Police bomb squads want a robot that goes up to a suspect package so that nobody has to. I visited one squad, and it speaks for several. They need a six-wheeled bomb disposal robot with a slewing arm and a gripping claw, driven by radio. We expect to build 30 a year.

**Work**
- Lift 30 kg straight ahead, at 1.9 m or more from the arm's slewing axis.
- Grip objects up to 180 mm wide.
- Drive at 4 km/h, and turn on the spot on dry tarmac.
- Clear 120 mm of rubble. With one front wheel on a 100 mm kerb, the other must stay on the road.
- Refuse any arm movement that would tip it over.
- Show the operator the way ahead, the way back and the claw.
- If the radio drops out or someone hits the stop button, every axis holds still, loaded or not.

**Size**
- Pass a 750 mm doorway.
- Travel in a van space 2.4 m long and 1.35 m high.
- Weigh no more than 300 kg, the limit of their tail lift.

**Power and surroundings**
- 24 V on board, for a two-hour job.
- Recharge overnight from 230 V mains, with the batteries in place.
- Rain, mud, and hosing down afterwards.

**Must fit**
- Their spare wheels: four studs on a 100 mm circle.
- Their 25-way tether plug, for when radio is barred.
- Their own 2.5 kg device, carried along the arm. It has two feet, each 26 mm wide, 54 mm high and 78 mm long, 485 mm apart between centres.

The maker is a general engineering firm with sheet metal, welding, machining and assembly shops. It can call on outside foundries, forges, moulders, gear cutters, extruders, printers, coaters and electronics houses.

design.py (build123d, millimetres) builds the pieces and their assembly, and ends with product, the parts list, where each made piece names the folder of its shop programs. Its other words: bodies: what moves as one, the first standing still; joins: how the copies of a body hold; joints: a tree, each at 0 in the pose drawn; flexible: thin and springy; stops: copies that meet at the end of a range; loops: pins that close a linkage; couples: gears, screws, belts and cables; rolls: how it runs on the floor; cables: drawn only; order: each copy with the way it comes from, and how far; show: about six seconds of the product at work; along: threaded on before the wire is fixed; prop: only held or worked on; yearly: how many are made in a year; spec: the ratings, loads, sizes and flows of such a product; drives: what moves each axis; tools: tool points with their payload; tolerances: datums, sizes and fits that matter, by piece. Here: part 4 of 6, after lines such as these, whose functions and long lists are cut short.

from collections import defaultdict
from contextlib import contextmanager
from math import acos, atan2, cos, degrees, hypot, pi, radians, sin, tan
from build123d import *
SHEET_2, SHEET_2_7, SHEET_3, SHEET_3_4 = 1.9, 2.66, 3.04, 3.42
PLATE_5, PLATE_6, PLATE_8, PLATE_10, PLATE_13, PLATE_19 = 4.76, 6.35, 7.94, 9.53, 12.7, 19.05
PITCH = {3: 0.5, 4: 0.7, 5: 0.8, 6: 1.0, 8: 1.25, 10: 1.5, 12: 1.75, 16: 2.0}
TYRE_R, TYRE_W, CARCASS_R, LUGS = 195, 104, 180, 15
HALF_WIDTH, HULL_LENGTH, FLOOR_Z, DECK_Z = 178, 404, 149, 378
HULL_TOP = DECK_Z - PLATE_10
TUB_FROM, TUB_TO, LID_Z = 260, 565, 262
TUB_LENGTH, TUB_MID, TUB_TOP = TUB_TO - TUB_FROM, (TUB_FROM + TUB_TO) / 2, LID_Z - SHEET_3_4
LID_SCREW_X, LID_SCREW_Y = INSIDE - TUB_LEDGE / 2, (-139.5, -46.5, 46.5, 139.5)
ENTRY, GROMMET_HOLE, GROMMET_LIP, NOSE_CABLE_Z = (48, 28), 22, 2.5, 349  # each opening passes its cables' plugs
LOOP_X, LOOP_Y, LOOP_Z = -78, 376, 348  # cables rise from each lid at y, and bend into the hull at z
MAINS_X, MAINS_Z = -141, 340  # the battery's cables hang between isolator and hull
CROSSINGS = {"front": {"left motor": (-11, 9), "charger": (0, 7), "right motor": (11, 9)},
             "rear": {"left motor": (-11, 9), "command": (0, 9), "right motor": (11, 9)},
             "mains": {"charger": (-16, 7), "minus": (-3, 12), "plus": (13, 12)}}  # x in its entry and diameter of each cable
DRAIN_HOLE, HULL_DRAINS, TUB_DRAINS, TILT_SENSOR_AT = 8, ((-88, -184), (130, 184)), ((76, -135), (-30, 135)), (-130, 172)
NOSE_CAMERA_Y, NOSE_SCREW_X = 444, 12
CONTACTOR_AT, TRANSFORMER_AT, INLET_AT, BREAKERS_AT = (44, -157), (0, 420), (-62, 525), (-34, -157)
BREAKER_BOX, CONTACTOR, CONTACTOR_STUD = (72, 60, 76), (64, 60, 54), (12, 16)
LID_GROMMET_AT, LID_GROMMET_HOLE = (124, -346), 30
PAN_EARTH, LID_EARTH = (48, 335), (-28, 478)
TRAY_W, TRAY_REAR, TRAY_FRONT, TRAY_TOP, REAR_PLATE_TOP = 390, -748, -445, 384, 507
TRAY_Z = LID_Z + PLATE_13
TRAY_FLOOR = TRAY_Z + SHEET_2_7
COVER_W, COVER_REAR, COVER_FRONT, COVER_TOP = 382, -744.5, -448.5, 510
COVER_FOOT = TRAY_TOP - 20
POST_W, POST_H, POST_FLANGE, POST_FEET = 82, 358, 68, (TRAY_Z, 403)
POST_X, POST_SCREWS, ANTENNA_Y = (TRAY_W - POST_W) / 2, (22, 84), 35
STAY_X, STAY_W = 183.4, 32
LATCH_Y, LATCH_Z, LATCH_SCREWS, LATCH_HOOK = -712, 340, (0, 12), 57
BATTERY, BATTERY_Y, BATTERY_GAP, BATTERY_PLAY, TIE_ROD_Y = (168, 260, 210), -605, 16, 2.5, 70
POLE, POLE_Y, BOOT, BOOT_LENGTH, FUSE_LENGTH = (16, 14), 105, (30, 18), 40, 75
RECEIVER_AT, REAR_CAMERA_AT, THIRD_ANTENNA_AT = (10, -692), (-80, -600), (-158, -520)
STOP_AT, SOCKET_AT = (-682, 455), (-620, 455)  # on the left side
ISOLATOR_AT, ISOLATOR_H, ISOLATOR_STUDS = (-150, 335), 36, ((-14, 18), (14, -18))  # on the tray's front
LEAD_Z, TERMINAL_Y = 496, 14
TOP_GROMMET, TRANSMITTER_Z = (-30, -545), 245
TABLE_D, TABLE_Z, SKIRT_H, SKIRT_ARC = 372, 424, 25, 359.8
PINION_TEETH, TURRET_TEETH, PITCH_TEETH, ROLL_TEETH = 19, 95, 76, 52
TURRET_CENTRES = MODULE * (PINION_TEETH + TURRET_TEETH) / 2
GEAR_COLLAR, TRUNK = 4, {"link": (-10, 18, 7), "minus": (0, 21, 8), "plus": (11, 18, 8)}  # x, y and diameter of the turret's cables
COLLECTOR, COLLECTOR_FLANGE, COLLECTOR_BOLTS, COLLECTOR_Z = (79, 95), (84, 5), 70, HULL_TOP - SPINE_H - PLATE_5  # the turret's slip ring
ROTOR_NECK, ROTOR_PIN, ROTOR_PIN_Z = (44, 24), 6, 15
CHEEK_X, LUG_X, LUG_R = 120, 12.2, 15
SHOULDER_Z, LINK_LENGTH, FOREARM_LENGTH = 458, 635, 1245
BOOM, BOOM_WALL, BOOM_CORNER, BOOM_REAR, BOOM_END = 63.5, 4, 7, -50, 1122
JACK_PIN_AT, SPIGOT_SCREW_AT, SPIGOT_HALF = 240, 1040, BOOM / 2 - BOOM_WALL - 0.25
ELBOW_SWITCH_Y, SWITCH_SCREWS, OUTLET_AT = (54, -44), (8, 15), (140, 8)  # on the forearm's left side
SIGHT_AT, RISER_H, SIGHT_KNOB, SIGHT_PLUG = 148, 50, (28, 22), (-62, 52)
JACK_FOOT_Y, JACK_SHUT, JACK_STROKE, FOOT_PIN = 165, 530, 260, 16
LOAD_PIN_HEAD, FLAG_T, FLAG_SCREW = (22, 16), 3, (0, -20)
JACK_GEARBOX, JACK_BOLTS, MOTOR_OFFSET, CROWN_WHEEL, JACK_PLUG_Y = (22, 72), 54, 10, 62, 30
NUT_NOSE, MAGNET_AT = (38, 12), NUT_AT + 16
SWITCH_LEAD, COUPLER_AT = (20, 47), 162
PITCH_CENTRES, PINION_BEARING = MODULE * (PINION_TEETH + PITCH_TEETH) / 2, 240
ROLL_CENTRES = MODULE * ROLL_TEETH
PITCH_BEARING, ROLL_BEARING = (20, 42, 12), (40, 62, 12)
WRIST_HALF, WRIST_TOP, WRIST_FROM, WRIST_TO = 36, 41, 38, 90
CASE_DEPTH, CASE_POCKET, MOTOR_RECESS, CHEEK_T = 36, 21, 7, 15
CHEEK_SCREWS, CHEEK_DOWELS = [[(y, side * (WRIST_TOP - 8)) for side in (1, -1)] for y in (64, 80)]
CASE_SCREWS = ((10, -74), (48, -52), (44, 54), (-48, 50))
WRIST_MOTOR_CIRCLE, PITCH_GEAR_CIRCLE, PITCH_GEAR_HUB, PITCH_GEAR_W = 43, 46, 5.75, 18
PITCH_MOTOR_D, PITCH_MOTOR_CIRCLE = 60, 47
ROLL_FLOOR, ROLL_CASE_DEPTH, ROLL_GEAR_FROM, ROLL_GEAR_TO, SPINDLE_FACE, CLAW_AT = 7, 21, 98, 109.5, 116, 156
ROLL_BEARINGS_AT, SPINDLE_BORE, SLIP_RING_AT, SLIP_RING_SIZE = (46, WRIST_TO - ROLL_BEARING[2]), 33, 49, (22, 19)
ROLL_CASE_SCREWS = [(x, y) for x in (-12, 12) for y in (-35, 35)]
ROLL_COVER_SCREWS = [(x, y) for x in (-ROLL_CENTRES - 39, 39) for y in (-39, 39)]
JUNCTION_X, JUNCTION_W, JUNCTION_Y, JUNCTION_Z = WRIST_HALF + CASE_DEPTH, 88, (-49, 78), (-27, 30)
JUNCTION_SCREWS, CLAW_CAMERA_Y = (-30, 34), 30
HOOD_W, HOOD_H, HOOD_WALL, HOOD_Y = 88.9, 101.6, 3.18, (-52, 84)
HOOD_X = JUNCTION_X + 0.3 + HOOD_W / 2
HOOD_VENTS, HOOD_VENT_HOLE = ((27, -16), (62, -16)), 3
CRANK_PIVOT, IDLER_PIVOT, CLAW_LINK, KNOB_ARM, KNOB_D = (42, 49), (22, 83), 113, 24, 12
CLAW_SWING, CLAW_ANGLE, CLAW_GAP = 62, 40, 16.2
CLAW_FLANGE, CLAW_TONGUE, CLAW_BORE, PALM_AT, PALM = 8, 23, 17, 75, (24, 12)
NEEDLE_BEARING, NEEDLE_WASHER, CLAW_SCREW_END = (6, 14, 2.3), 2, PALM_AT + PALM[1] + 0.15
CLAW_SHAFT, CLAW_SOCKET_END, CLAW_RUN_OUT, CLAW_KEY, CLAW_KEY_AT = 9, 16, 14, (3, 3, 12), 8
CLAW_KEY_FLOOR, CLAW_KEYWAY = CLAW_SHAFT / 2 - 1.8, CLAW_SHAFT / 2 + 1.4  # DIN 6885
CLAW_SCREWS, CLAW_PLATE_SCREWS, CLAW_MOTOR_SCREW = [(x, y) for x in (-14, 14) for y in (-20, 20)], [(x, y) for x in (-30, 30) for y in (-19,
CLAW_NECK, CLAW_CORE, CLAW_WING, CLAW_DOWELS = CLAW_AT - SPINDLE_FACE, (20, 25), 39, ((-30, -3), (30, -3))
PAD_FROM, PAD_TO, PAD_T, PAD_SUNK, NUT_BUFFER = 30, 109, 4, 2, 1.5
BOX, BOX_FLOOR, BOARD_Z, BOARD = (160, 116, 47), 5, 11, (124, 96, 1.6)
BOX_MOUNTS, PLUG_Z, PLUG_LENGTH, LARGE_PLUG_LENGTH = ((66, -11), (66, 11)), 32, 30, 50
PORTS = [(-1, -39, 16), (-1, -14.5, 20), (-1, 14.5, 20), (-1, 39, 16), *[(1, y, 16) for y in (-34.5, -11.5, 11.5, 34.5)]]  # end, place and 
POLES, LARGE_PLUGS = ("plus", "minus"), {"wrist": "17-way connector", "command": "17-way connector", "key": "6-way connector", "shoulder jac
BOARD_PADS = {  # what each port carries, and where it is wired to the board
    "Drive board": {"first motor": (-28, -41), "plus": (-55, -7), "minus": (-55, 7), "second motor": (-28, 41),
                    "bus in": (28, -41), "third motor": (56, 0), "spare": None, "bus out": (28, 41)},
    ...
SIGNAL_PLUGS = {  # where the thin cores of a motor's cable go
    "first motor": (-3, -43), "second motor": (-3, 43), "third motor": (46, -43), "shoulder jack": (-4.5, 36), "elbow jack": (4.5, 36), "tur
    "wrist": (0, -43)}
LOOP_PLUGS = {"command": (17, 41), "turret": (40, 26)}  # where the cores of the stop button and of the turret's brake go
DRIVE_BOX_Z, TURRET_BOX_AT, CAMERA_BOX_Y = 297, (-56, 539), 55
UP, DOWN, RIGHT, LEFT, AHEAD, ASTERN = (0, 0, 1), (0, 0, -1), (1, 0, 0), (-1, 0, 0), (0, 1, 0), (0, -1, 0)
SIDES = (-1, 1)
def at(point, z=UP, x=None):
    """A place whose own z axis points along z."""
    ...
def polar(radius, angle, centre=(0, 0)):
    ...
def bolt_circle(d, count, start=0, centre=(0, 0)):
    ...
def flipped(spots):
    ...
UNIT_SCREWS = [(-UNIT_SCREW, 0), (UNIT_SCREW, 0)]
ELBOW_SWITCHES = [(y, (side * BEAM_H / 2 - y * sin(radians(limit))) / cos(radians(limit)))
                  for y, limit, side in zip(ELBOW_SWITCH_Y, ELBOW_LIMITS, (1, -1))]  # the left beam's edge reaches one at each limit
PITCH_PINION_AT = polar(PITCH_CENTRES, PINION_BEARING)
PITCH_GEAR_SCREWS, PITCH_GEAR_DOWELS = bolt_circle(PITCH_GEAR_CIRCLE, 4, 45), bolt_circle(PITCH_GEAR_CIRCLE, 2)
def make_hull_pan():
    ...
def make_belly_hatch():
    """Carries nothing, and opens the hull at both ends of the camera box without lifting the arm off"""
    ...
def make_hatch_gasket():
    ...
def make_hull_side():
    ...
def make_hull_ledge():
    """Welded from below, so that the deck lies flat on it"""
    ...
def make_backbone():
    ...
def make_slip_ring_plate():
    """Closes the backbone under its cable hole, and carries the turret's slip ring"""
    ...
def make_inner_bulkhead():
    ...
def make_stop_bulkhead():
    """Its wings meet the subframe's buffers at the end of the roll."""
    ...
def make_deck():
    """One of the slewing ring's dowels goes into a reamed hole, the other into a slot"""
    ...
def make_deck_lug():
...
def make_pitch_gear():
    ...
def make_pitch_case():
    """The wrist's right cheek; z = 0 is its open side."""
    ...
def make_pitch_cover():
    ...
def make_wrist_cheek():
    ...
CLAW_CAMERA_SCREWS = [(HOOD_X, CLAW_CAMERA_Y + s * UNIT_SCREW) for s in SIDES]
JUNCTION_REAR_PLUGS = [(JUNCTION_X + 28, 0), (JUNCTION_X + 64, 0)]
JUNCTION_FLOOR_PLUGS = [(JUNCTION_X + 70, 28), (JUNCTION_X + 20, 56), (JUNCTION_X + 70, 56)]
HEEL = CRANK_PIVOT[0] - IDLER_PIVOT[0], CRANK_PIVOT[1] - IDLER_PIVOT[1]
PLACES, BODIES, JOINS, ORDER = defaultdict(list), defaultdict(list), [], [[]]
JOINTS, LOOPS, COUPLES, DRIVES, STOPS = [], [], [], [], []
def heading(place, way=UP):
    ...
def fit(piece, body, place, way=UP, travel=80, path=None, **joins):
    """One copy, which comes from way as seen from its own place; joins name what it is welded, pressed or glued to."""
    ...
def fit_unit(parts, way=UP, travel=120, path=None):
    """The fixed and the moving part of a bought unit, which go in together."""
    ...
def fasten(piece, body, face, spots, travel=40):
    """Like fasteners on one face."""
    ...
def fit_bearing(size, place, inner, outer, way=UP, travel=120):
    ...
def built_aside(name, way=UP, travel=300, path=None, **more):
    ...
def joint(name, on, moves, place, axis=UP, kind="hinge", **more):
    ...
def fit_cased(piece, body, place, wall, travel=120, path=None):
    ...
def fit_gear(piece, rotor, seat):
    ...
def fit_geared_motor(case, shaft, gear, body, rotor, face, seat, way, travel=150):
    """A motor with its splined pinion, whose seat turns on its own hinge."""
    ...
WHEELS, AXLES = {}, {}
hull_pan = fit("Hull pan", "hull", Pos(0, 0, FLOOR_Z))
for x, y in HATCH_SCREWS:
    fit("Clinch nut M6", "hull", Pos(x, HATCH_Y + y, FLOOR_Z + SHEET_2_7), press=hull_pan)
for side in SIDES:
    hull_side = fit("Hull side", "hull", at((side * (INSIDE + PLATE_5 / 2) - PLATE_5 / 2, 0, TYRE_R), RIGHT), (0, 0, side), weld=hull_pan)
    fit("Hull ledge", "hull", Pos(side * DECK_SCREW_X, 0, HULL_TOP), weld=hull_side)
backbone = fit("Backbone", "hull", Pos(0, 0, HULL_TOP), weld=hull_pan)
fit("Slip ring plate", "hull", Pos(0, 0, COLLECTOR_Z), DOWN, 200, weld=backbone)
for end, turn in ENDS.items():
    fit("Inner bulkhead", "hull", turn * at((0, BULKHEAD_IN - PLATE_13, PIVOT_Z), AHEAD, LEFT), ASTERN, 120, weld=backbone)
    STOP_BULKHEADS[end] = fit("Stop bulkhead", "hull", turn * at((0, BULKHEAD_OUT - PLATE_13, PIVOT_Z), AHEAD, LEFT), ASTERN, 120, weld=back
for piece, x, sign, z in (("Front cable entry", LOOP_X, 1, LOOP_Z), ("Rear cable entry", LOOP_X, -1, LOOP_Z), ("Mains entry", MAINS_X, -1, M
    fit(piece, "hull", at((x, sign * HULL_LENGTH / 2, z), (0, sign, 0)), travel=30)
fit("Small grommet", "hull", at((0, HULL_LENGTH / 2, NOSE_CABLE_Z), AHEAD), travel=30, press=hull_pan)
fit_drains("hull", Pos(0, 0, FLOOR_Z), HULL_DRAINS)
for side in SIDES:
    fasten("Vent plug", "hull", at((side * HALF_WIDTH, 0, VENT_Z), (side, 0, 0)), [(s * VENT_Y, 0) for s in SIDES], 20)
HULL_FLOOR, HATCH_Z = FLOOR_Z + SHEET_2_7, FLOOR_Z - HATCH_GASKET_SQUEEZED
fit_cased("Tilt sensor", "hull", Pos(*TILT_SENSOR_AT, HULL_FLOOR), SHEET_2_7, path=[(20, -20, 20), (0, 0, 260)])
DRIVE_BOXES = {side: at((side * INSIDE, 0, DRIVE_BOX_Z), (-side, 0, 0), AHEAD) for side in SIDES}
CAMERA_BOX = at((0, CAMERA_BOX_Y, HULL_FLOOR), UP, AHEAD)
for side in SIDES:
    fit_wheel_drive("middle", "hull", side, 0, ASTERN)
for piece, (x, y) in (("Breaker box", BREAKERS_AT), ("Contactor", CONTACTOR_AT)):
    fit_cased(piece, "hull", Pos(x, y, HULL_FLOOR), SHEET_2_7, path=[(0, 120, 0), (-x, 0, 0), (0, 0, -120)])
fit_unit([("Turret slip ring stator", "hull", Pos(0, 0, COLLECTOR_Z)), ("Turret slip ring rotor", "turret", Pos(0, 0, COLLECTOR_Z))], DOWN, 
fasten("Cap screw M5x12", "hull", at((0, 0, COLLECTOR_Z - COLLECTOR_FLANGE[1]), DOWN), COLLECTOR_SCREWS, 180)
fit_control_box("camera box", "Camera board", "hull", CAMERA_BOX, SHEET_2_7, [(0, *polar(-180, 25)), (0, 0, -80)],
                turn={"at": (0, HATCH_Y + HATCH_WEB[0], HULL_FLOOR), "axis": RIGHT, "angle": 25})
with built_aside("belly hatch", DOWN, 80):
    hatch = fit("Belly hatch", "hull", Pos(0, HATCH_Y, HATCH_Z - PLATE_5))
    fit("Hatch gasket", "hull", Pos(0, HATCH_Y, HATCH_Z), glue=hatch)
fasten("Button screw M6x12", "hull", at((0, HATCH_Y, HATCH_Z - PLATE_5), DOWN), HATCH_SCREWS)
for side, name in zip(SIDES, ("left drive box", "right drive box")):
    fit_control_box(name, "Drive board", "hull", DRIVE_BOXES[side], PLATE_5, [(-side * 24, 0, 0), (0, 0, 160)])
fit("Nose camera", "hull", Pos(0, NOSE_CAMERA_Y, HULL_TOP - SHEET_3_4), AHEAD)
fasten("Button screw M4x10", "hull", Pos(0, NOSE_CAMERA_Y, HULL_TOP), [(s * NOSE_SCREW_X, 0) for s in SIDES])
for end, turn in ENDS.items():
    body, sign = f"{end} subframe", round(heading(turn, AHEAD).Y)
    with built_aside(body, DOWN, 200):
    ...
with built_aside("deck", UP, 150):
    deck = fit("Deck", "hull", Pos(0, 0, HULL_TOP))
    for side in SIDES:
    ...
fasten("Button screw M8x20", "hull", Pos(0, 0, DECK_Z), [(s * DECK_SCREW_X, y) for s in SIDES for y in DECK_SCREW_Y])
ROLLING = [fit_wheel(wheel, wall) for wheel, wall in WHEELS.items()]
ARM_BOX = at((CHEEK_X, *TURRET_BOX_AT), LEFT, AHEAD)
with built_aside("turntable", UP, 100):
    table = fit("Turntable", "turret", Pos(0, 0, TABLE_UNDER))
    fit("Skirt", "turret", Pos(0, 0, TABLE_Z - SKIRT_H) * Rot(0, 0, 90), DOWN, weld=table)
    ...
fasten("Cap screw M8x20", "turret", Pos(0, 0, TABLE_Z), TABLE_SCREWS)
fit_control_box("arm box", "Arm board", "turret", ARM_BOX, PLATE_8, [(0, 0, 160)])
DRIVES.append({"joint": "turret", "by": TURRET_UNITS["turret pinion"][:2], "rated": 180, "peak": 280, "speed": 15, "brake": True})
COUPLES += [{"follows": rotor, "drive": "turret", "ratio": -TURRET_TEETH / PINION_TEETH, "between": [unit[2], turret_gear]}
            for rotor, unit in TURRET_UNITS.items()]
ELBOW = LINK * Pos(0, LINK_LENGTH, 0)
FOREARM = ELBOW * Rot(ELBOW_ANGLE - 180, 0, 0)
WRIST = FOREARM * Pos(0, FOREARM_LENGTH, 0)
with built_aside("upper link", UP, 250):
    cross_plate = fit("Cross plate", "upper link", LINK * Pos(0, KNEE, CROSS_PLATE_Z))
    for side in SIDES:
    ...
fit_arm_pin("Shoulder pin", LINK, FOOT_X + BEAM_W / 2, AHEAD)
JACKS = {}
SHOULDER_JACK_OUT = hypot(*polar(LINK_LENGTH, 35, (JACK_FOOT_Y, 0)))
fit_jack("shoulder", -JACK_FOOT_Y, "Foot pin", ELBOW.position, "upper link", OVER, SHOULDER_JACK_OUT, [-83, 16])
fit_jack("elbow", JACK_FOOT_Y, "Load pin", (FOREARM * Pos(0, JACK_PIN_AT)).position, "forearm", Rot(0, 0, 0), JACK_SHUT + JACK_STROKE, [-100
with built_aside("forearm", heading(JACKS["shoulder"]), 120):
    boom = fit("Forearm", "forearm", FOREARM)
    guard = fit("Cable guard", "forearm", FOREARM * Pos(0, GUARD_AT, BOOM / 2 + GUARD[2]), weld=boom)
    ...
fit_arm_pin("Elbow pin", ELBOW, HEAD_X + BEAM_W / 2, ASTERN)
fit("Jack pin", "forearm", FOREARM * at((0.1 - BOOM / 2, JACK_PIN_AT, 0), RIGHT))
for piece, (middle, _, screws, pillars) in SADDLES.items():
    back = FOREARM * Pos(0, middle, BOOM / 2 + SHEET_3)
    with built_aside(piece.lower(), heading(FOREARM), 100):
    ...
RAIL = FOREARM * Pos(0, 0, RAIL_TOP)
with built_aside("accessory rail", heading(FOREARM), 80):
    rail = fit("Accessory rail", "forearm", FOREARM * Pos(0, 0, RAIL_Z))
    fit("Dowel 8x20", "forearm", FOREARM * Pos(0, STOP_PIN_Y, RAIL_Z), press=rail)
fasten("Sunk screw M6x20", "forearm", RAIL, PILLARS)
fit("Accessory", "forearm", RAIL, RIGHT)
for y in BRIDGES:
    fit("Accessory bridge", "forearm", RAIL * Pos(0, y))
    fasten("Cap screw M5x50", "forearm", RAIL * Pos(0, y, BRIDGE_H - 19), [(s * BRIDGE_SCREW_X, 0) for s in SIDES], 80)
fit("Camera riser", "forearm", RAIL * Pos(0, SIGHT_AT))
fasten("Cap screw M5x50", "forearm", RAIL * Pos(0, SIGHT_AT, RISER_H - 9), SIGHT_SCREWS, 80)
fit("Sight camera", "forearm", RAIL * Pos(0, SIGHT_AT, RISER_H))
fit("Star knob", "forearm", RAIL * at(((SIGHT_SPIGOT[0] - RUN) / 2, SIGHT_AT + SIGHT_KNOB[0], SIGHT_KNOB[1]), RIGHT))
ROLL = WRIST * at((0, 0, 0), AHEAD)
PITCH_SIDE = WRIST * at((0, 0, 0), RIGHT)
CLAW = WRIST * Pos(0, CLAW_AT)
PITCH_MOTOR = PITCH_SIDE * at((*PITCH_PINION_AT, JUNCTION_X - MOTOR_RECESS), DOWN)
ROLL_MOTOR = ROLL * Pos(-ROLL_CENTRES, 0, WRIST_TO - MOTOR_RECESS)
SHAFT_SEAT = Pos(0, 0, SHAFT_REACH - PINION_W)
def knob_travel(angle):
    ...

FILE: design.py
def fit_claw():
    face = ROLL * Pos(0, 0, CLAW_AT)
    with built_aside("claw motor", heading(face), 100):
        motor = fit_unit([("Claw gearmotor", "claw", face), ("Claw gearmotor shaft", "claw screw", face)])
        fit("Key 3x3x12", "claw screw", face * Pos(CLAW_KEY_FLOOR, 0, CLAW_KEY_AT), RIGHT, 20)
        screw = fit("Claw screw", "claw screw", face)
        base = fit("Claw base", "claw", face, travel=110)
        fasten("Cap screw M3x12", "claw", face * Pos(0, 0, 7), [(s * CLAW_MOTOR_SCREW, 0) for s in SIDES])
    slide = face * Pos(0, 0, CRANK_PIVOT[1] + knob_travel(CLAW_ANGLE))
    nut = fit("Claw nut", "claw nut", slide)
    fit("Nut buffer", "claw nut", slide * Pos(0, 0, 12), glue=nut)
    fit_unit([("Needle bearing washer", "claw screw", face * Pos(0, 0, PALM_AT)), ("Needle bearing cage", "claw", face * Pos(0, 0, PALM_AT + NEEDLE_WASHER))])
    fit("Thrust block", "claw", face * Pos(0, 0, PALM_AT))
    fit("Large washer M5", "claw screw", face * Pos(0, 0, CLAW_SCREW_END))
    fit("Locknut M5", "claw screw", face * Pos(0, 0, CLAW_SCREW_END + 1.2))
    plates = [fit("Claw plate", "claw", CLAW * Pos(0, 0, -CLAW_GAP / 2 - PLATE_6), DOWN)]
    swing = [CLAW_ANGLE - CLAW_SWING, CLAW_ANGLE]
    hands = {"right": CLAW, "left": CLAW * Rot(0, 180, 0)}
    for hand, frame in hands.items():
        crank, link, finger = f"{hand} crank", f"{hand} claw link", f"{hand} finger"
        for piece, body, pivot in (("Claw crank", crank, CRANK_PIVOT), ("Claw link", link, IDLER_PIVOT)):
            fit(piece, body, frame * Pos(*pivot) * Rot(0, 0, -CLAW_ANGLE), UP if hand == "right" else DOWN)
            joint(body, "claw", body, frame * Pos(*pivot), range=swing)
        knuckle = frame * Pos(*polar(CLAW_LINK, 90 - CLAW_ANGLE, IDLER_PIVOT))
        jaw = fit("Finger", finger, knuckle, AHEAD)
        fit("Jaw pad", finger, knuckle * at((PAD_T - IDLER_PIVOT[0], (PAD_FROM + PAD_TO) / 2, 0), LEFT), travel=20, glue=jaw)
        for spot in ((0, 0), HEEL):
            fit("Dowel 8x28", finger, knuckle * Pos(*spot, -14), press=jaw)
        joint(finger, crank, finger, knuckle * Pos(*HEEL), DOWN, range=swing)
        LOOPS.append({"between": [link, finger], "at": knuckle.position, "axis": heading(frame)})
        knob = frame * Pos(*polar(KNOB_ARM, 180 + CLAW_SWING / 2 - CLAW_ANGLE, CRANK_PIVOT))
        LOOPS.append({"between": ["claw nut", crank], "type": "slot", "at": knob.position, "axis": heading(frame), "along": heading(frame, RIGHT)})
    plates.append(fit("Claw plate", "claw", CLAW * Pos(0, 0, CLAW_GAP / 2)))
    for spot in CLAW_DOWELS:
        fit("Dowel 8x28", "claw", CLAW * Pos(*spot, -14), press=[base, *plates])
    fasten("Cap screw M6x40", "claw", CLAW * Pos(0, 0, CLAW_GAP / 2 + PLATE_6), CLAW_PLATE_SCREWS, 60)
    fasten("Locknut M6", "claw", hands["left"] * Pos(0, 0, CLAW_GAP / 2 + PLATE_6), CLAW_PLATE_SCREWS)
    for frame in hands.values():
        for pivot in (CRANK_PIVOT, IDLER_PIVOT):
            fit("Dowel 8x28", "claw", frame * Pos(*pivot, -14), press=plates)
    fasten("Cap screw M5x55", "claw", face * Pos(0, 0, CLAW_FLANGE), CLAW_SCREWS, 70)
    joint("claw", "claw", "claw nut", slide, kind="slide", range=[round(knob_travel(a) - knob_travel(CLAW_ANGLE), 1) for a in (0.1, CLAW_SWING - 0.1)])
    joint("claw screw", "claw", "claw screw", slide)
    COUPLES.append({"follows": "claw screw", "drive": "claw", "ratio": -360 / PITCH[10], "between": [screw, nut]})
    # The operator sets the current limit; the controller reads the current and switches off on reaching it, and the screw keeps the grip.
    # Once the grip has let go it opens at 1 A, so that it can always draw the nut off its buffer again.
    DRIVES.append({"joint": "claw", "by": motor, "rated": 2250, "peak": 4800, "speed": 2.5})


with built_aside("wrist", heading(WRIST, AHEAD), 150):
    tongue = fit("Wrist tongue", "forearm", WRIST)
    pitch_shaft = fit("Pitch shaft", "forearm", PITCH_SIDE, DOWN, 120, press=tongue)
    gear_face = PITCH_SIDE * Pos(0, 0, BOOM / 2)
    fit("Pitch cover", "wrist", PITCH_SIDE * Pos(0, 0, WRIST_HALF - SHEET_3))
    pitch_gear = fit("Pitch gear", "forearm", gear_face * Rot(0, 0, PITCH_GEAR_TURN))
    for spot in PITCH_GEAR_DOWELS:
        fit("Dowel 8x28", "forearm", gear_face * Pos(*spot, -13), press=[tongue, pitch_gear])
    fasten("Cap screw M6x30", "forearm", gear_face * Pos(0, 0, PITCH_GEAR_HUB + PITCH_GEAR_W - 7), PITCH_GEAR_SCREWS, 60)
    right_bearing = fit_bearing(6004, PITCH_SIDE * Pos(0, 0, WRIST_HALF + CASE_POCKET), "forearm", "wrist")
    left_bearing = fit_bearing(6004, PITCH_SIDE * at((0, 0, -WRIST_HALF), DOWN), "forearm", "wrist")
    with built_aside("roll housing", heading(PITCH_SIDE, DOWN), 120):
        roll_housing = fit("Roll housing", "wrist", ROLL)
        for side in SIDES:
            for y, z in CHEEK_DOWELS:
                fit("Dowel 8x20", "wrist", WRIST * at((side * (WRIST_HALF - 10), y, z), (side, 0, 0)), press=roll_housing)
        wrist_cheek = fit("Wrist cheek", "wrist", PITCH_SIDE * Pos(0, 0, -WRIST_HALF), DOWN)
        fasten("Cap screw M8x20", "wrist", PITCH_SIDE * at((0, 0, 8 - WRIST_HALF - CHEEK_T), DOWN), CHEEK_SCREWS)
        rear_bearing = fit_bearing(6908, ROLL * Pos(0, 0, ROLL_BEARINGS_AT[0]), "claw", "wrist")
        for piece, owner in (("Spindle spacer", "claw"), ("Housing spacer", "wrist")):
            fit(piece, owner, ROLL * Pos(0, 0, ROLL_BEARINGS_AT[0] + ROLL_BEARING[2]))
        front_bearing = fit_bearing(6908, ROLL * Pos(0, 0, ROLL_BEARINGS_AT[1]), "claw", "wrist")
        fit("Roll case", "wrist", ROLL * Pos(0, 0, WRIST_TO))
        fasten("Sunk screw M6x20", "wrist", ROLL * Pos(0, 0, WRIST_TO + ROLL_FLOOR), ROLL_CASE_SCREWS)
        roll_spindle = fit("Roll spindle", "claw", ROLL, travel=100)
        JOINS += [[ring, seat, "press"] for rings in (rear_bearing, front_bearing) for ring, seat in zip(rings, (roll_spindle, roll_housing))]
        fit("Snap ring", "claw", ROLL * Pos(0, 0, ROLL_BEARINGS_AT[0] - 1.75), DOWN, snap=roll_spindle)
        with built_aside("slip ring", heading(ROLL, DOWN), 60):  # its leads leave along the axis at both ends
            holder = fit("Slip ring holder", "wrist", ROLL, glue=roll_housing)  # retaining compound
            stator, _ = fit_unit([(piece, owner, ROLL * Pos(0, 0, SLIP_RING_AT)) for piece, owner in (("Slip ring stator", "wrist"), ("Slip ring rotor", "claw"))])
            JOINS.append([stator, holder, "glue"])
    with built_aside("pitch case", heading(PITCH_SIDE), 80):
        pitch_case = fit("Pitch case", "wrist", PITCH_SIDE * Pos(0, 0, WRIST_HALF))
        pitch_unit = fit_geared_motor("Pitch gearmotor", "Pitch gearmotor shaft", "Pinion", "wrist", "pitch pinion", PITCH_MOTOR,
                                      PITCH_MOTOR * SHAFT_SEAT * Rot(0, 0, -PINION_BEARING), DOWN)
        fasten("Cap screw M5x12", "wrist", PITCH_MOTOR * Pos(0, 0, 3.5), bolt_circle(PITCH_MOTOR_CIRCLE, 4, 45))
    fasten("Cap screw M8x30", "wrist", PITCH_SIDE * Pos(0, 0, JUNCTION_X - 18), CHEEK_SCREWS, 60)
    fasten("Sunk screw M3x10", "wrist", PITCH_SIDE * at((0, 0, WRIST_HALF - SHEET_3), DOWN), flipped(CASE_SCREWS), 20)
    JOINS += [[ring, seat, "press"] for rings, cheek_copy in ((right_bearing, pitch_case), (left_bearing, wrist_cheek))
              for ring, seat in zip(rings, (pitch_shaft, cheek_copy))]

    roll_unit = fit_geared_motor("Wrist gearmotor", "Wrist gearmotor shaft", None, "wrist", "roll gear", ROLL_MOTOR,
                                 ROLL_MOTOR * SHAFT_SEAT * Rot(0, 0, 180 / ROLL_TEETH), DOWN, 60)
    fasten("Cap screw M4x16", "wrist", ROLL_MOTOR * Pos(0, 0, MOTOR_RECESS + 1), bolt_circle(WRIST_MOTOR_CIRCLE, 4, 45))
    roll_gear = fit_gear("Roll gear", "roll gear", ROLL_MOTOR * SHAFT_SEAT * Rot(0, 0, 180 / ROLL_TEETH))
    fit("Roll cover", "wrist", ROLL * Pos(0, 0, WRIST_TO + ROLL_CASE_DEPTH))
    fasten("Button screw M4x10", "wrist", ROLL * Pos(0, 0, WRIST_TO + ROLL_CASE_DEPTH + SHEET_2), ROLL_COVER_SCREWS)
    fit_claw()

    junction_box = fit("Junction box", "wrist", WRIST, RIGHT)
    fasten("Cap screw M6x16", "wrist", PITCH_SIDE * Pos(0, 0, JUNCTION_X + 6), [(y, 0) for y in JUNCTION_SCREWS], 20)
    for y in JUNCTION_SCREWS:
        fit("Blanking plug", "wrist", PITCH_SIDE * Pos(y, 0, JUNCTION_X + JUNCTION_W), travel=20, press=junction_box)
    for piece, (x, z) in zip((LARGE_PLUGS["wrist"], "Connector"), JUNCTION_REAR_PLUGS):
        fit(piece, "wrist", WRIST * at((x, JUNCTION_Y[0], z), ASTERN), travel=40)
    fasten("Motor connector", "wrist", WRIST * at((0, 0, JUNCTION_Z[0]), DOWN), flipped(JUNCTION_FLOOR_PLUGS))
    fit("Lamp", "wrist", WRIST * at((HOOD_X, JUNCTION_Y[1], 0), AHEAD))
    HOOD = WRIST * Pos(HOOD_X, 0, JUNCTION_Z[1] + HOOD_H / 2)
    with built_aside("camera hood", heading(WRIST), 60):
        hood = fit("Camera hood", "wrist", HOOD)  # bedded in sealant, it is the junction box's lid
        fit("Hood back", "wrist", HOOD * at((0, HOOD_Y[0], 0), ASTERN), weld=hood)
        fasten("Hood vent", "wrist", HOOD * at((HOOD_W / 2, 0, 0), RIGHT), HOOD_VENTS, 20)
        fit("Connector", "wrist", HOOD * at((0, HOOD_Y[0] - PLATE_5, 0), ASTERN))
    fit("Claw camera", "wrist", WRIST * at((HOOD_X, CLAW_CAMERA_Y, JUNCTION_Z[1] + HOOD_WALL), UP, AHEAD), RIGHT, 130)
    fasten("Cap screw M5x70", "wrist", WRIST * at((0, 0, JUNCTION_Z[0]), DOWN), flipped(CLAW_CAMERA_SCREWS), 90)
    fit("Hood window", "wrist", HOOD * at((0, HOOD_Y[1] - 7, 0), AHEAD), glue=hood)
for side in SIDES:
    fit("Button screw M10x20", "forearm", FOREARM * at((side * BOOM / 2, SPIGOT_SCREW_AT, 0), (side, 0, 0)))
fit("Cable bar", "forearm", WRIST * Pos(0, CABLE_BAR_SCREWS[0][1], BOOM / 2))
fasten("Cap screw M5x30", "forearm", WRIST * Pos(0, 0, BOOM / 2 + 20), CABLE_BAR_SCREWS)
joint("wrist pitch", "forearm", "wrist", WRIST, RIGHT, range=[-90, 90])
joint("wrist roll", "wrist", "claw", ROLL * Pos(0, 0, WRIST_TO - 20))
COUPLES += [{"follows": "pitch pinion", "drive": "wrist pitch", "ratio": -PITCH_TEETH / PINION_TEETH, "between": [pitch_unit[2], pitch_gear]},
            {"follows": "roll gear", "drive": "wrist roll", "ratio": -1, "between": [roll_gear, roll_spindle]}]
# Pitch: 0.223 Nm x 256 x 0.75, then 4 x 0.95, with its peak at 4.5 A, which is 53 Nm on the gearhead. Roll: 0.159 Nm x 319 x 0.67 x 0.95, with its peak at 3.5 A
DRIVES += [{"joint": "wrist pitch", "by": pitch_unit[:2], "rated": 162, "peak": 203, "speed": 17, "brake": True},
           {"joint": "wrist roll", "by": roll_unit, "rated": 32, "peak": 43, "speed": 56, "brake": True}]

# Rear carrier, batteries, radios and switches
CARRIER = "rear subframe"
POSTS = [Pos(side * POST_X, TRAY_REAR, foot) for side, foot in zip(SIDES, POST_FEET)]
LATCHES = [at((side * TRAY_W / 2, LATCH_Y, LATCH_Z), (side, 0, 0), (0, side, 0)) for side in SIDES]
with built_aside("carrier", UP, 150):
    tray = fit("Tray", CARRIER, Pos(0, BATTERY_Y, TRAY_Z))
    for latch in LATCHES:
        for y in LATCH_SCREWS:
            fit("Clinch nut M4", CARRIER, latch * at((0, y, -SHEET_2_7), DOWN), press=tray)
    rear_plate = fit("Rear plate", CARRIER, at((0, TRAY_REAR + SHEET_3, TRAY_Z), ASTERN), weld=tray)
    fit("Tray front", CARRIER, at((0, TRAY_FRONT, TRAY_Z), ASTERN), DOWN, weld=tray)
    battery_frame = fit("Battery frame", CARRIER, Pos(0, BATTERY_Y, TRAY_FLOOR), travel=240, weld=tray)
    for side in SIDES:
        fit("Tray rail", CARRIER, Pos(side * LID_SCREW_X, BATTERY_Y, TRAY_Z), DOWN, weld=tray)
        fit("Post stay", CARRIER, at((side * STAY_X - PLATE_5 / 2, TRAY_REAR + SHEET_3, TRAY_FLOOR + PLATE_6), RIGHT), AHEAD, 240,
            weld=[rear_plate, battery_frame])
        fit("Cover ledge", CARRIER, Pos(side * (TRAY_W / 2 - SHEET_2_7 - PLATE_6 / 2), BATTERY_Y, COVER_FOOT), weld=tray)
    for post in POSTS:
        for z in POST_SCREWS:
            fit("Clinch nut M6", CARRIER, post * at((0, SHEET_3, z), AHEAD), press=rear_plate)
fasten("Cap screw M6x20", CARRIER, Pos(0, BATTERY_Y, TRAY_Z - 5), TRAY_SCREWS, 150)
fit_cased("Isolator", CARRIER, at((ISOLATOR_AT[0], TRAY_FRONT, ISOLATOR_AT[1]), AHEAD), SHEET_2_7, 40)
POLE_X, POLE_FRONT, POLE_REAR, BATTERY_TOP = (BATTERY[0] + BATTERY_GAP) / 2, BATTERY_Y + POLE_Y, BATTERY_Y - POLE_Y, TRAY_FLOOR + BATTERY[2]
for side in SIDES:
    fit("Battery tape", CARRIER, Pos(side * POLE_X, BATTERY_Y, TRAY_FLOOR), travel=260, glue=battery_frame)
batteries = {side: fit("Battery", CARRIER, Pos(side * POLE_X, BATTERY_Y, TRAY_FLOOR), travel=260) for side in SIDES}
for side, fused, plain in ((-1, POLE_FRONT, POLE_REAR), (1, POLE_REAR, POLE_FRONT)):
    for piece, y in (("Main fuse", fused), ("Terminal cover", plain)):
        fit(piece, CARRIER, at((side * POLE_X, y, BATTERY_TOP), UP, (-side, 0, 0)), clamp=batteries[side])
fasten("Tie rod", CARRIER, Pos(0, BATTERY_Y, TRAY_Z + 230), TIE_RODS, 240)
fit("Battery clamp", CARRIER, Pos(0, BATTERY_Y, BATTERY_TOP))
fasten("Locknut M6", CARRIER, Pos(0, BATTERY_Y, BATTERY_TOP + PLATE_5), TIE_RODS)


def fit_antenna(piece, place, wall):
    fit(piece, CARRIER, place)
    fit("Thin nut M8", CARRIER, place * at((0, 0, -wall), DOWN), travel=20)


with built_aside("battery cover", path=[(0, 0, 24), (0, 80, 0), (0, 0, 130)]):
    cover = fit("Battery cover", CARRIER, Pos(0, BATTERY_Y, COVER_TOP))
    fit("Cover front", CARRIER, at((0, COVER_FRONT, COVER_TOP), ASTERN), DOWN, weld=cover)
    fit("Cover grommet", CARRIER, Pos(*TOP_GROMMET, COVER_TOP), travel=30, press=cover)
    fit_cased("Receiver", CARRIER, Pos(*RECEIVER_AT, COVER_TOP), SHEET_2)
    fit_cased("Rear camera", CARRIER, Pos(*REAR_CAMERA_AT, COVER_TOP), SHEET_2)
    fit_antenna("Short antenna", Pos(*THIRD_ANTENNA_AT, COVER_TOP), SHEET_2)
    for piece, spot in (("Stop button", STOP_AT), ("Tether socket", SOCKET_AT)):
        fit_cased(piece, CARRIER, at((-COVER_W / 2, *spot), LEFT), SHEET_2)
for latch in LATCHES:
    fit("Latch", CARRIER, latch, travel=20)
    fasten("Button screw M4x8", CARRIER, latch * Pos(0, 0, 3), [(0, y) for y in LATCH_SCREWS], 20)
for post, piece in zip(POSTS, ("Short antenna", "Whip antenna")):
    with built_aside(f"{piece.lower()} post", ASTERN, 100):
        upright = fit("Antenna post", CARRIER, post * at((0, 0, 0), ASTERN))
        fit("Post flange", CARRIER, post * Pos(0, 0, POST_H - SHEET_3), weld=upright)
    fasten("Black screw M6x16", CARRIER, post * at((0, -PLATE_6, 0), ASTERN), [(0, z) for z in POST_SCREWS])
    fit_antenna(piece, post * Pos(0, ANTENNA_Y, POST_H), SHEET_3)
fit("Transmitter", CARRIER, POSTS[1] * at((0, 0, TRANSMITTER_Z), AHEAD))
fasten("Black screw M5x16", CARRIER, POSTS[1] * at((0, -PLATE_6, TRANSMITTER_Z), ASTERN), UNIT_SCREWS)

# ---------------------------------------------------------------- Harness

CABLES = []


def lay(d, *runs, finish="black rubber"):
    """A cable through runs (body, corner, corner, ...), each corner rounded as widely as its neighbours allow."""
    bodies, corners = zip(*[(body, Vector(corner)) for body, *run in runs for corner in run])
    legs = [b - a for a, b in zip(corners, corners[1:])]
    ways = [leg.normalized() for leg in legs]
    turns = [0, *[tan(radians(a.get_angle(b)) / 2) for a, b in zip(ways, ways[1:])], 0]
    through = [[bodies[0], corners[0], ways[0]]]
    for k in range(1, len(legs)):
        if turns[k] < 0.001:
            through.append([bodies[k], corners[k], ways[k]])
            continue
        radius = min(10 * d, *[(legs[n].length - 1) / (turns[n] + turns[n + 1]) for n in (k - 1, k)])
        crown = corners[k] + (ways[k] - ways[k - 1]).normalized() * radius * (hypot(1, turns[k]) - 1)
        through += [[bodies[k], corners[k] - ways[k - 1] * radius * turns[k], ways[k - 1]],
                    [bodies[k], crown, (ways[k - 1] + ways[k]).normalized()],
                    [bodies[k], corners[k] + ways[k] * radius * turns[k], ways[k]]]
    CABLES.append({"d": d, "finish": finish, "through": [*through, [bodies[-1], corners[-1], ways[-1]]]})


def seen_from(place, *points):
    return [(place * Pos(point)).position for point in points]


BOXES = {"left": ("hull", DRIVE_BOXES[-1], "Drive board"), "right": ("hull", DRIVE_BOXES[1], "Drive board"),
         "camera": ("hull", CAMERA_BOX, "Camera board"), "arm": ("turret", ARM_BOX, "Arm board")}


def plug(box, port, lead):
    """The way into a control box's plug: a point straight ahead of it, and its tip."""
    _, place, board = BOXES[box]
    end, y, _ = dict(zip(BOARD_PADS[board], PORTS))[port]
    length = LARGE_PLUG_LENGTH if port in LARGE_PLUGS else PLUG_LENGTH
    return seen_from(place, *[(end * (BOX[0] / 2 + length + ahead), y, PLUG_Z) for ahead in (lead, 0)])


WALL_OUT, WALL_IN = HULL_LENGTH / 2 + GROMMET_LIP, HULL_LENGTH / 2 - SHEET_2_7 - 2


def lay_across(end, name, in_subframe, turn_y, *in_hull):
    """From a service loop in the tub, up through the lid and in a free bow of 221 into the hull; at full roll it keeps a radius of 66 or more."""
    sign, (offset, d) = 1 if end == "front" else -1, CROSSINGS[end][name]
    x, y = LOOP_X + offset, sign * LOOP_Y
    lay(d, (f"{end} subframe", *in_subframe, (x, sign * (294 + offset), 222), (x, y, 226), (x, y, TUB_TOP - 2), (x, y, LID_Z + GROMMET_LIP), (x, y, LOOP_Z + 5)),
        ("hull", *[(x, sign * out, LOOP_Z) for out in (WALL_OUT + 20, WALL_OUT, WALL_IN, turn_y)], *in_hull))


def lay_main(name, turn_y, *in_hull):
    """From the isolator into the hull, with 5 of slack in a free length of 202; over the whole roll it keeps a radius of 9 diameters."""
    offset, d = CROSSINGS["mains"][name]
    x, seal = MAINS_X + offset, TRAY_FRONT + ISOLATOR_H + GROMMET_LIP
    lay(d, (CARRIER, (x, seal, MAINS_Z), (x, seal + 26, MAINS_Z), (x, (seal - WALL_OUT) / 2, MAINS_Z - 26)),
        ("hull", *[(x, y, MAINS_Z) for y in (-WALL_OUT - 26, -WALL_OUT, -WALL_IN, turn_y)], *in_hull))


# Inside the control boxes
BOARD_TOP = BOARD_Z + BOARD[2]
for body, box, board in BOXES.values():
    for (end, y, _), (port, pad) in zip(PORTS, BOARD_PADS[board].items()):
        socket = end * (BOX[0] / 2 - 7), y
        if pad:
            level = PLUG_Z + 3 * (port == "command")  # over the link's lead
            inward = [(end * 62, y, level)] * (abs(pad[0]) < 50)
            lay(6.5 if port in POLES else 4, (body, *seen_from(box, (*socket, level), *inward, (*pad, level), (*pad, BOARD_TOP))))
        if header := SIGNAL_PLUGS.get(port):
            lay(3, (body, *seen_from(box, (*socket, PLUG_Z + 5), *[(*header, z) for z in (PLUG_Z + 5, PLUG_Z - 5.5, BOARD_TOP)])))
        if header := LOOP_PLUGS.get(port):
            lay(3, (body, *seen_from(box, (*socket, PLUG_Z - 5), (end * 44, y - 3, PLUG_Z - 9), (*header, PLUG_Z - 9), (*header, BOARD_TOP))))

# Batteries, isolator, contactor, breakers and charger; the battery leads run down ahead of the batteries, clear of the cover
BREAKERS_TOP, BREAKERS_FRONT, UNITS_Y = HULL_FLOOR + BREAKER_BOX[2], BREAKERS_AT[1] + BREAKER_BOX[1] / 2, BREAKERS_AT[1]
BREAKERS_LEFT, BREAKERS_RIGHT = [BREAKERS_AT[0] + s * BREAKER_BOX[0] / 2 for s in SIDES]
LOAD_STUD, LIVE_STUD, STUD_R, STUD_Z = *[CONTACTOR_AT[0] + s * TERMINAL_Y for s in SIDES], CONTACTOR_STUD[0] / 2, HULL_FLOOR + CONTACTOR[2] + CONTACTOR_STUD[1] / 2
(PLUS_X, PLUS_Z), (MINUS_X, MINUS_Z) = [(ISOLATOR_AT[0] + u, ISOLATOR_AT[1] + v) for u, v in ISOLATOR_STUDS]
WELL_Y = -461

lay(12, (CARRIER, (BOOT_LENGTH - BOOT[0] / 2 - POLE_X, POLE_REAR, LEAD_Z), (POLE_X + BOOT[0] / 2 - FUSE_LENGTH, POLE_REAR, LEAD_Z)))
lay(12, (CARRIER, (-50, POLE_FRONT + BOOT[0] / 2, LEAD_Z), (-80, WELL_Y, LEAD_Z), (PLUS_X, WELL_Y, LEAD_Z), (PLUS_X, WELL_Y, PLUS_Z + 8)))
lay(12, (CARRIER, (85, POLE_FRONT + BOOT[0] / 2, LEAD_Z), (55, WELL_Y, LEAD_Z), (-10, WELL_Y, LEAD_Z), (-10, WELL_Y, MINUS_Z), (MINUS_X + 8, WELL_Y, MINUS_Z)))
lay_main("plus", UNITS_Y, (-55, UNITS_Y, 280), (LIVE_STUD, UNITS_Y, 270), (LIVE_STUD, UNITS_Y, STUD_Z + CONTACTOR_STUD[1] / 2))
lay_main("minus", UNITS_Y, (-60, UNITS_Y, 246), (-60, UNITS_Y, BREAKERS_TOP))
lay_main("charger", -174, (-90, -176, 215), (BREAKERS_LEFT, -176, 215))
lay(12, ("hull", (LOAD_STUD - STUD_R, UNITS_Y, STUD_Z), (BREAKERS_RIGHT, UNITS_Y, STUD_Z)))
lay(4, ("hull", (LIVE_STUD, UNITS_Y + STUD_R, STUD_Z), (LIVE_STUD, -135, STUD_Z), (BREAKERS_RIGHT, -135, STUD_Z)))  # key rail
lay(4, ("hull", (24, BREAKERS_FRONT, 160), (24, -111, 160), (-8, -111, 160), (-8, BREAKERS_FRONT, 160)))  # coil
lay(7, ("front subframe", (*INLET_AT, LID_Z), (*INLET_AT, 178), (-33, 476, 178)))
for x, drop, (stud_x, stud_y), z in ((INLET_AT[0] + 5, 0, PAN_EARTH, FLOOR_Z + SHEET_2_7 + 2.6), (INLET_AT[0] - 5, -72, LID_EARTH, TUB_TOP - 2.6)):
    lay(3, ("front subframe", (x, INLET_AT[1], LID_Z), (x, INLET_AT[1], 220), (drop, stud_y, 220), (drop, stud_y, z), (stud_x - 16, stud_y, z)),
        finish="green and yellow plastic")
lay_across("front", "charger", [(15, 356.8, 180), (15, 294, 184), (-25, 294, 216)], 160, (-66, 160, 219), (-64, BREAKERS_FRONT, 219))

# Radios, rear camera, stop button and tether socket
RECEIVER = Pos(*RECEIVER_AT, COVER_TOP + 10)
lay_across("rear", "command", [*seen_from(RECEIVER, (45, 35, 0), (45, 70, 0)), (90, -540, 545), (171, -402, 525), (152, -378, 380),
                               *[(*LID_GROMMET_AT, z) for z in (315, LID_Z + GROMMET_LIP, TUB_TOP - 2, 228)], (50, -294, 224)],
           103, *plug("camera", "command", 28))
lay(5, (CARRIER, (REAR_CAMERA_AT[0] + 28, REAR_CAMERA_AT[1], COVER_TOP + 7), (-25, -600, 517), (20, -595, 530), *seen_from(RECEIVER, (15, 60, 0), (15, 35, 0))))
lay(5, (CARRIER, *seen_from(POSTS[1], (-20, 12, TRANSMITTER_Z - 85), (-20, 12, 120)), *seen_from(RECEIVER, (110, -5, 0), (62, -5, 0))))
lay(3, (CARRIER, *seen_from(POSTS[1], (0, ANTENNA_Y, POST_H - 12), (0, ANTENNA_Y, 318), (0, 24, 316))))
lay(3, (CARRIER, *seen_from(POSTS[0], (0, ANTENNA_Y, POST_H - 12), (0, ANTENNA_Y, 265)), *seen_from(RECEIVER, (-100, -25, 0), (-62, -25, 0))))
lay(2.5, (CARRIER, (THIRD_ANTENNA_AT[0] + 4, THIRD_ANTENNA_AT[1], 501), (-125, -530, 497), (*TOP_GROMMET, 497), (*TOP_GROMMET, COVER_TOP - 4),
          (*TOP_GROMMET, COVER_TOP + 3), (*TOP_GROMMET, 540), *seen_from(RECEIVER, (-15, 60, 0), (-15, 35, 0))))
for d, (y, z), entry in ((5, STOP_AT, -8), (7, SOCKET_AT, 20)):
    lay(d, (CARRIER, (-208, y, z + 30), (-208, y, COVER_TOP + 14), *seen_from(RECEIVER, (-110, entry, 0), (-62, entry, 0))))

# Drive boxes and wheel motors
for side, hand in zip(SIDES, ("left", "right")):
    lowest, low, high, highest = list(BOARD_PADS["Drive board"])[:4][::-side]
    outer, inner = [BREAKERS_AT[0] + side * x for x in (27, 14)]
    lay(9, ("hull", (outer, -138, BREAKERS_TOP), (outer, -138, 280), *plug(hand, low, 28)))
    lay(9, ("hull", (inner, -138, BREAKERS_TOP), (inner, -138, 294), *plug(hand, high, 28)))
    lay(9, ("hull", (side * 90, -140, TYRE_R + 14), (side * 85, -138, DRIVE_BOX_Z + PORTS[0][1]), *plug(hand, lowest, 28)))
    for end, sign, port in (("rear", -1, highest), ("front", 1, "third motor")):
        motor = WHEELS[f"{end} {hand} wheel"]
        if side < 0:
            in_tub, turn_y, in_hull = [*seen_from(motor, (148, 0, -94), (152, 0, -150)), (-28, sign * 283, 192)], 172, plug(hand, port, 25)
        else:
            in_tub, turn_y = seen_from(motor, (160, 0, -88), (205, 0, -88)), 169
            in_hull = [(LOOP_X + CROSSINGS[end]["right motor"][0], sign * turn_y, 290), (70, sign * 172, 290), *plug(hand, port, 68)]
        lay_across(end, f"{hand} motor", in_tub, turn_y, *in_hull)
lay(6, ("hull", *plug("camera", "bus", 24)[::-1], (-36, 186, 235), (-36, 140, 285), (-100, 146, 310), *plug("left", "bus out", 36)))
lay(6, ("hull", *plug("left", "bus in", 25)[::-1], *plug("right", "bus out", 25)))

# Camera box, tilt sensor, nose camera and turret drive
for port, x in (("supply", -62), ("key", -42)):
    lay(7, ("hull", (x, BREAKERS_FRONT, 168), (x, BREAKERS_FRONT + 14, 168), *plug("camera", port, 14)))
lay(4, ("hull", (TILT_SENSOR_AT[0] + 30, TILT_SENSOR_AT[1], FLOOR_Z + 14), *plug("camera", "tilt sensor", 22)))
lay(5, ("hull", *plug("camera", "nose camera", 25)[::-1], (0, 175, NOSE_CABLE_Z), (0, 197, NOSE_CABLE_Z), (0, NOSE_CAMERA_Y - 14, NOSE_CABLE_Z)))
lay(7, ("hull", *plug("camera", "turret", 24)[::-1], (36, 186, 250), (TURRET_CENTRES, 90, 250), (TURRET_CENTRES, 25, 255), (TURRET_CENTRES, 25, HULL_TOP - 78)))
lay(4, ("hull", (-TURRET_CENTRES, 30, 315), (-TURRET_CENTRES, 85, 315), (-55, 85, 296), (60, 85, 296), (60, 42, 296)))


def lay_trunk(port, start, bearing, loop, lead):
    """To the slip ring's stator, and from its rotor up the drive tube and through the grommet to the arm box."""
    x, y, d = TRUNK[port]
    lay(d, ("hull", *start, *[(*polar(COLLECTOR[0] / 2 + ahead, bearing), 230) for ahead in (14, 0)]))
    lay(d, ("turret", *[(x, y - 12, COLLECTOR_Z + ROTOR_NECK[1] + z) for z in (0, 20)], *[(x, y, z) for z in (400, TABLE_Z - 4, TABLE_Z + 6, loop[2] - 2)],
            loop, *plug("arm", port, lead)))


lay_trunk("link", [*plug("camera", "link", 24)[::-1], (44, -79, 230)], -61, (58, 104, 483), 44)
lay_trunk("minus", [(-48, BREAKERS_FRONT, 219), (-48, -80, 219)], -130, (68, 115, 472), 58)
lay_trunk("plus", [(-34, BREAKERS_FRONT, 219), (-34, -90, 219)], -110, (80, 126, 463), 72)
lay(4, ("turret", (LUG_X + PLATE_8 + LOAD_PIN_HEAD[1], JACK_FOOT_Y, SHOULDER_Z), (56, JACK_FOOT_Y, SHOULDER_Z), (60, 225, 527), (60, 300, 517), (66, 295, 486),
        (74, 215, 495), (74, 160, 438), (70, -184, 438), *plug("arm", "load pin", 18)))

# Jacks and their limit switches
GEARBOX_MIDDLE = sum(JACK_GEARBOX) / 2
JACK_LOOPS = {"shoulder": (-1, SHOULDER_JACK_OUT, 85, [(100, -271, 445), (125, -205, 445)]),
              "elbow": (1, JACK_SHUT + JACK_STROKE, 18, [(106, 140, 535), (104, 270, 545), (104, 270, 468), (112, 190, 462)])}
for name, (end, longest, lead, loop) in JACK_LOOPS.items():
    jack, body, switch = JACKS[name], f"{name} jack body", MAGNET_AT
    lay(8, ("turret", *plug("arm", f"{name} jack", lead)[::-1], *loop),
        (body, *seen_from(jack, (100, end * JACK_PLUG_Y, GEARBOX_MIDDLE + 8), (46, end * JACK_PLUG_Y, GEARBOX_MIDDLE))))
    lay(3, (body, *seen_from(jack, (0, end * 37, switch - 14), (0, end * 37, 100), (0, end * 48, 86), (0, end * 48, JACK_GEARBOX[1]))))
    switch += longest - JACK_SHUT
    x, y = SWITCH_LEAD
    lay(4, (body, *seen_from(jack, (0, end * 37, switch - 14), (0, end * 37, 336), (x, end * 84, 330), (x, end * y, 280), (x, end * y, COUPLER_AT + 6))))
    lay(4, (body, *seen_from(jack, (x, end * y, COUPLER_AT - 6), (x, end * y, JACK_GEARBOX[1]))))

# Up the left beam and over the elbow, to the wrist and the forearm's outlet box; the wrist plug gets its shell once its cable is drawn in
lay(9, ("turret", *plug("arm", "wrist", 140)[::-1], (-40, -345, 560), (-100, -420, 640)),
    ("upper link", (-104, -350, 715), *seen_from(CLIPS[0], (-15.5, -66, 6), (-18, -8, 6)), *seen_from(CLIPS[1], (-18, 36, 6)), *seen_from(ELBOW, (-50, -125, 52), (-48, -20, 80))),
    ("forearm", *seen_from(FOREARM, (-15, -80, 62), (6, -10, 42), (6, 120, 42), (18, 190, 42), (18, 305, 42), (0, 345, 42), (0, 410, 20)),
     *seen_from(WRIST, (0, -80, 20.5), (10, -80, 100), (70, -165, 95))),
    ("wrist", *seen_from(WRIST, (JUNCTION_REAR_PLUGS[0][0], -150, 0), (JUNCTION_REAR_PLUGS[0][0], JUNCTION_Y[0] - LARGE_PLUG_LENGTH, 0))))
lay(7, ("turret", *plug("arm", "forearm", 150)[::-1], (-40, -335, 585), (-95, -385, 645)),
    ("upper link", (-95, -330, 695), *seen_from(CLIPS[0], (-7, -62, 6), (-9.7, -8, 6)), *seen_from(CLIPS[1], (-9.7, 36, 6)), *seen_from(ELBOW, (-41, -125, 54), (-38, -20, 88))),
    ("forearm", *seen_from(FOREARM, (-43, -98, 60), (-43, 55, 48)), *seen_from(OUTLET, (55, 6, 11), (30, 6, 11))))

# From the outlet box to the sight camera, the accessory and the elbow's switches
lay(5, ("forearm", *seen_from(OUTLET, (-20, 15, 14), (-20, 44, 14)), *seen_from(TIE, (85, 11, 4.5), (35, 0, 4.5), (-3, 0, 4.5), (-45, 0, 4.5)),
        *seen_from(RAIL * Pos(0, SIGHT_AT, RISER_H), (0, -106, SIGHT_PLUG[1]), (0, *SIGHT_PLUG))))
lay(5, ("forearm", *seen_from(OUTLET, (-30, 6, 11), (-200, 6, 11)), *seen_from(RAIL, (-43, 340, 42), (-16, 340, 42))))
for (y, z), u, height in zip(ELBOW_SWITCHES, (10, -4), (37, 43)):
    lay(3, ("forearm", *seen_from(FOREARM, (-BOOM / 2 - 3, y, z + 20), (-BOOM / 2 - 3, y, height)), *seen_from(OUTLET, (u, height - OUTLET_AT[1], 4), (u, 15, 4))))

# From the junction box to the claw's camera, the lamp, both wrist motors and the slip ring
(PITCH_X, PITCH_Y), (ROLL_X, ROLL_Y), CLAW_PLUG, UNDER = *JUNCTION_FLOOR_PLUGS, JUNCTION_Z[0] - PLUG_LENGTH
CAMERA_X, HOOD_PLUG = JUNCTION_REAR_PLUGS[1][0], HOOD_Y[0] - PLATE_5
lay(5, ("wrist", *seen_from(WRIST, (CAMERA_X, JUNCTION_Y[0] - PLUG_LENGTH, 0), (CAMERA_X, -112, 0)), *seen_from(HOOD, (0, -112, 0), (0, HOOD_PLUG - PLUG_LENGTH, 0))))
lay(4, ("wrist", *seen_from(HOOD, (0, HOOD_PLUG + 7, 0), (0, CLAW_CAMERA_Y - 50, 0))))
lay(4, ("wrist", *seen_from(WRIST, (PITCH_X, PITCH_Y, UNDER), (PITCH_X, PITCH_Y, -90),
                            *[(155, *polar(PITCH_MOTOR_D / 2 + ahead, -25, PITCH_PINION_AT)) for ahead in (14, 0)])))
lay(4, ("wrist", *seen_from(WRIST, (ROLL_X, ROLL_Y, UNDER), (ROLL_X, ROLL_Y, -86), (30, 54, -86), (-ROLL_CENTRES, 50, -55), (-ROLL_CENTRES, 50, -26))))
lay(3, ("wrist", *seen_from(WRIST, (*CLAW_PLUG, UNDER), (*CLAW_PLUG, -84), (95, 68, -84), (0, 68, -100), (0, 35.2, -90), (0, 35.2, 0), (0, SLIP_RING_AT, 0))))
# The slip ring's leads are long enough to plug the claw's motor in ahead of the spindle, and fold into its bore; drawn straight
lay(3, ("claw", *seen_from(WRIST, (0, SLIP_RING_AT + SLIP_RING_SIZE[1] + 3.1, 0), (0, CLAW_AT - 73, 0))))
FEED = JUNCTION_REAR_PLUGS[0][0], JUNCTION_Y[0] + 7
for z, way in ((4.5, [(FEED[0], -20, 4.5), (CAMERA_X, -20, 0), (CAMERA_X, FEED[1], 0)]),
               (1.5, [(FEED[0], -5, 1.5), (PITCH_X, -5, 1.5), (PITCH_X, PITCH_Y, 1.5), (PITCH_X, PITCH_Y, JUNCTION_Z[0] + 7)]),
               (7.5, [(FEED[0], 28, 7.5), (*CLAW_PLUG, 7.5), (*CLAW_PLUG, JUNCTION_Z[0] + 7)]),
               (-1.5, [(FEED[0], 58, -1.5), (HOOD_X - 4, JUNCTION_Y[1] - 8, -1.5)]),
               (-4.5, [(FEED[0], 0, -4.5), (ROLL_X, ROLL_Y, -4.5), (ROLL_X, ROLL_Y, JUNCTION_Z[0] + 7)])):
    lay(3, ("wrist", *seen_from(WRIST, (*FEED, z), *way)))


def copies(piece, shape):
    return [place * shape for place in PLACES[piece]]


if __name__ == "__main__":
    assembly = Compound(children=[
        *copies("Hull pan", make_hull_pan()),  # Hull pan
        *copies("Belly hatch", make_belly_hatch()),  # Belly hatch
        *copies("Hatch gasket", make_hatch_gasket()),  # Hatch gasket
        *copies("Hull side", make_hull_side()),  # Hull side
        *copies("Hull ledge", make_hull_ledge()),  # Hull ledge
        *copies("Backbone", make_backbone()),  # Backbone
        *copies("Slip ring plate", make_slip_ring_plate()),  # Slip ring plate
        *copies("Inner bulkhead", make_inner_bulkhead()),  # Inner bulkhead
        *copies("Stop bulkhead", make_stop_bulkhead()),  # Stop bulkhead
        *copies("Deck", make_deck()),  # Deck
        *copies("Deck lug", make_deck_lug()),  # Deck lug
        *copies("Tub pan", make_tub_pan()),  # Tub pan
        *copies("Tub side", make_tub_side()),  # Tub side
        *copies("Tub ledge", make_tub_ledge()),  # Tub ledge
        *copies("Front lid", make_front_lid()),  # Front lid
        *copies("Rear lid", make_rear_lid()),  # Rear lid
        *copies("Keel", make_keel()),  # Keel
        *copies("Barrel", make_barrel()),  # Barrel
        *copies("Pivot bush", make_pivot_bush()),  # Pivot bush
        *copies("Pivot pin", make_pivot_pin()),  # Pivot pin
        *copies("Bearing housing", make_bearing_housing()),  # Bearing housing
        *copies("Axle", make_axle()),  # Axle
        *copies("Inner spacer", make_inner_spacer()),  # Inner spacer
        *copies("Outer spacer", make_outer_spacer()),  # Outer spacer
        *copies("Hub", make_hub()),  # Hub
        *copies("Tray", make_tray()),  # Tray
        *copies("Rear plate", make_rear_plate()),  # Rear plate
        *copies("Post stay", make_post_stay()),  # Post stay
        *copies("Tray front", make_tray_front()),  # Tray front
        *copies("Tray rail", make_tray_rail()),  # Tray rail
        *copies("Cover ledge", make_cover_ledge()),  # Cover ledge
        *copies("Battery frame", make_battery_frame()),  # Battery frame
        *copies("Battery cover", make_battery_cover()),  # Battery cover
        *copies("Cover front", make_cover_front()),  # Cover front
        *copies("Antenna post", make_antenna_post()),  # Antenna post
        *copies("Post flange", make_post_flange()),  # Post flange
        *copies("Battery clamp", make_battery_clamp()),  # Battery clamp
        *copies("Turntable", make_turntable()),  # Turntable
        *copies("Skirt", make_skirt()),  # Skirt
        *copies("Right cheek", make_right_cheek()),  # Right cheek
        *copies("Left cheek", make_left_cheek()),  # Left cheek
        *copies("Jack lug", make_jack_lug()),  # Jack lug
        *copies("Table rib", make_table_rib()),  # Table rib
        *copies("Pivot boss", make_pivot_boss()),  # Pivot boss
        *copies("Elbow boss", make_elbow_boss()),  # Elbow boss
        *copies("Arm bush", make_arm_bush()),  # Arm bush
        *copies("Turret gear", make_turret_gear()),  # Turret gear

        *copies("Drive tube", make_drive_tube()),  # Drive tube
        *copies("Pinion", make_pinion()),  # Pinion
        *copies("Shoulder pin", make_shoulder_pin()),  # Shoulder pin
        *copies("Elbow pin", make_elbow_pin()),  # Elbow pin
        *copies("Beam eye", make_beam_eye()),  # Beam eye
        *copies("Lower beam", make_lower_beam()),  # Lower beam
        *copies("Upper beam", make_upper_beam()),  # Upper beam
        *copies("Cross plate", make_cross_plate()),  # Cross plate
        *copies("Jack foot", make_jack_foot()),  # Jack foot
        *copies("Foot bush", make_foot_bush()),  # Foot bush
        *copies("Foot pin", make_foot_pin()),  # Foot pin
        *copies("Bearing carrier", make_bearing_carrier()),  # Bearing carrier
        *copies("Jack tube", make_jack_tube()),  # Jack tube
        *copies("Jack cap", make_jack_cap()),  # Jack cap
        *copies("Jack rod", make_jack_rod()),  # Jack rod
        *copies("Rod eye", make_rod_eye()),  # Rod eye
        *copies("Eye bush", make_eye_bush()),  # Eye bush
        *copies("Jack pin", make_jack_pin()),  # Jack pin
        *copies("Eye spacer", make_eye_spacer()),  # Eye spacer
        *copies("Forearm", make_forearm()),  # Forearm
        *copies("Weld nut", make_weld_nut()),  # Weld nut
        *copies("Cable guard", make_cable_guard()),  # Cable guard
        *copies("Rear saddle", make_rear_saddle()),  # Rear saddle
        *copies("Front saddle", make_front_saddle()),  # Front saddle
        *copies("Pillar", make_pillar()),  # Pillar
        *copies("Accessory rail", make_accessory_rail()),  # Accessory rail
        *copies("Accessory bridge", make_accessory_bridge()),  # Accessory bridge
        *copies("Camera riser", make_camera_riser()),  # Camera riser
        *copies("Wrist tongue", make_wrist_tongue()),  # Wrist tongue
        *copies("Cable bar", make_cable_bar()),  # Cable bar
        *copies("Pitch shaft", make_pitch_shaft()),  # Pitch shaft
        *copies("Pitch gear", make_pitch_gear()),  # Pitch gear
        *copies("Pitch case", make_pitch_case()),  # Pitch case
        *copies("Pitch cover", make_pitch_cover()),  # Pitch cover
        *copies("Wrist cheek", make_wrist_cheek()),  # Wrist cheek
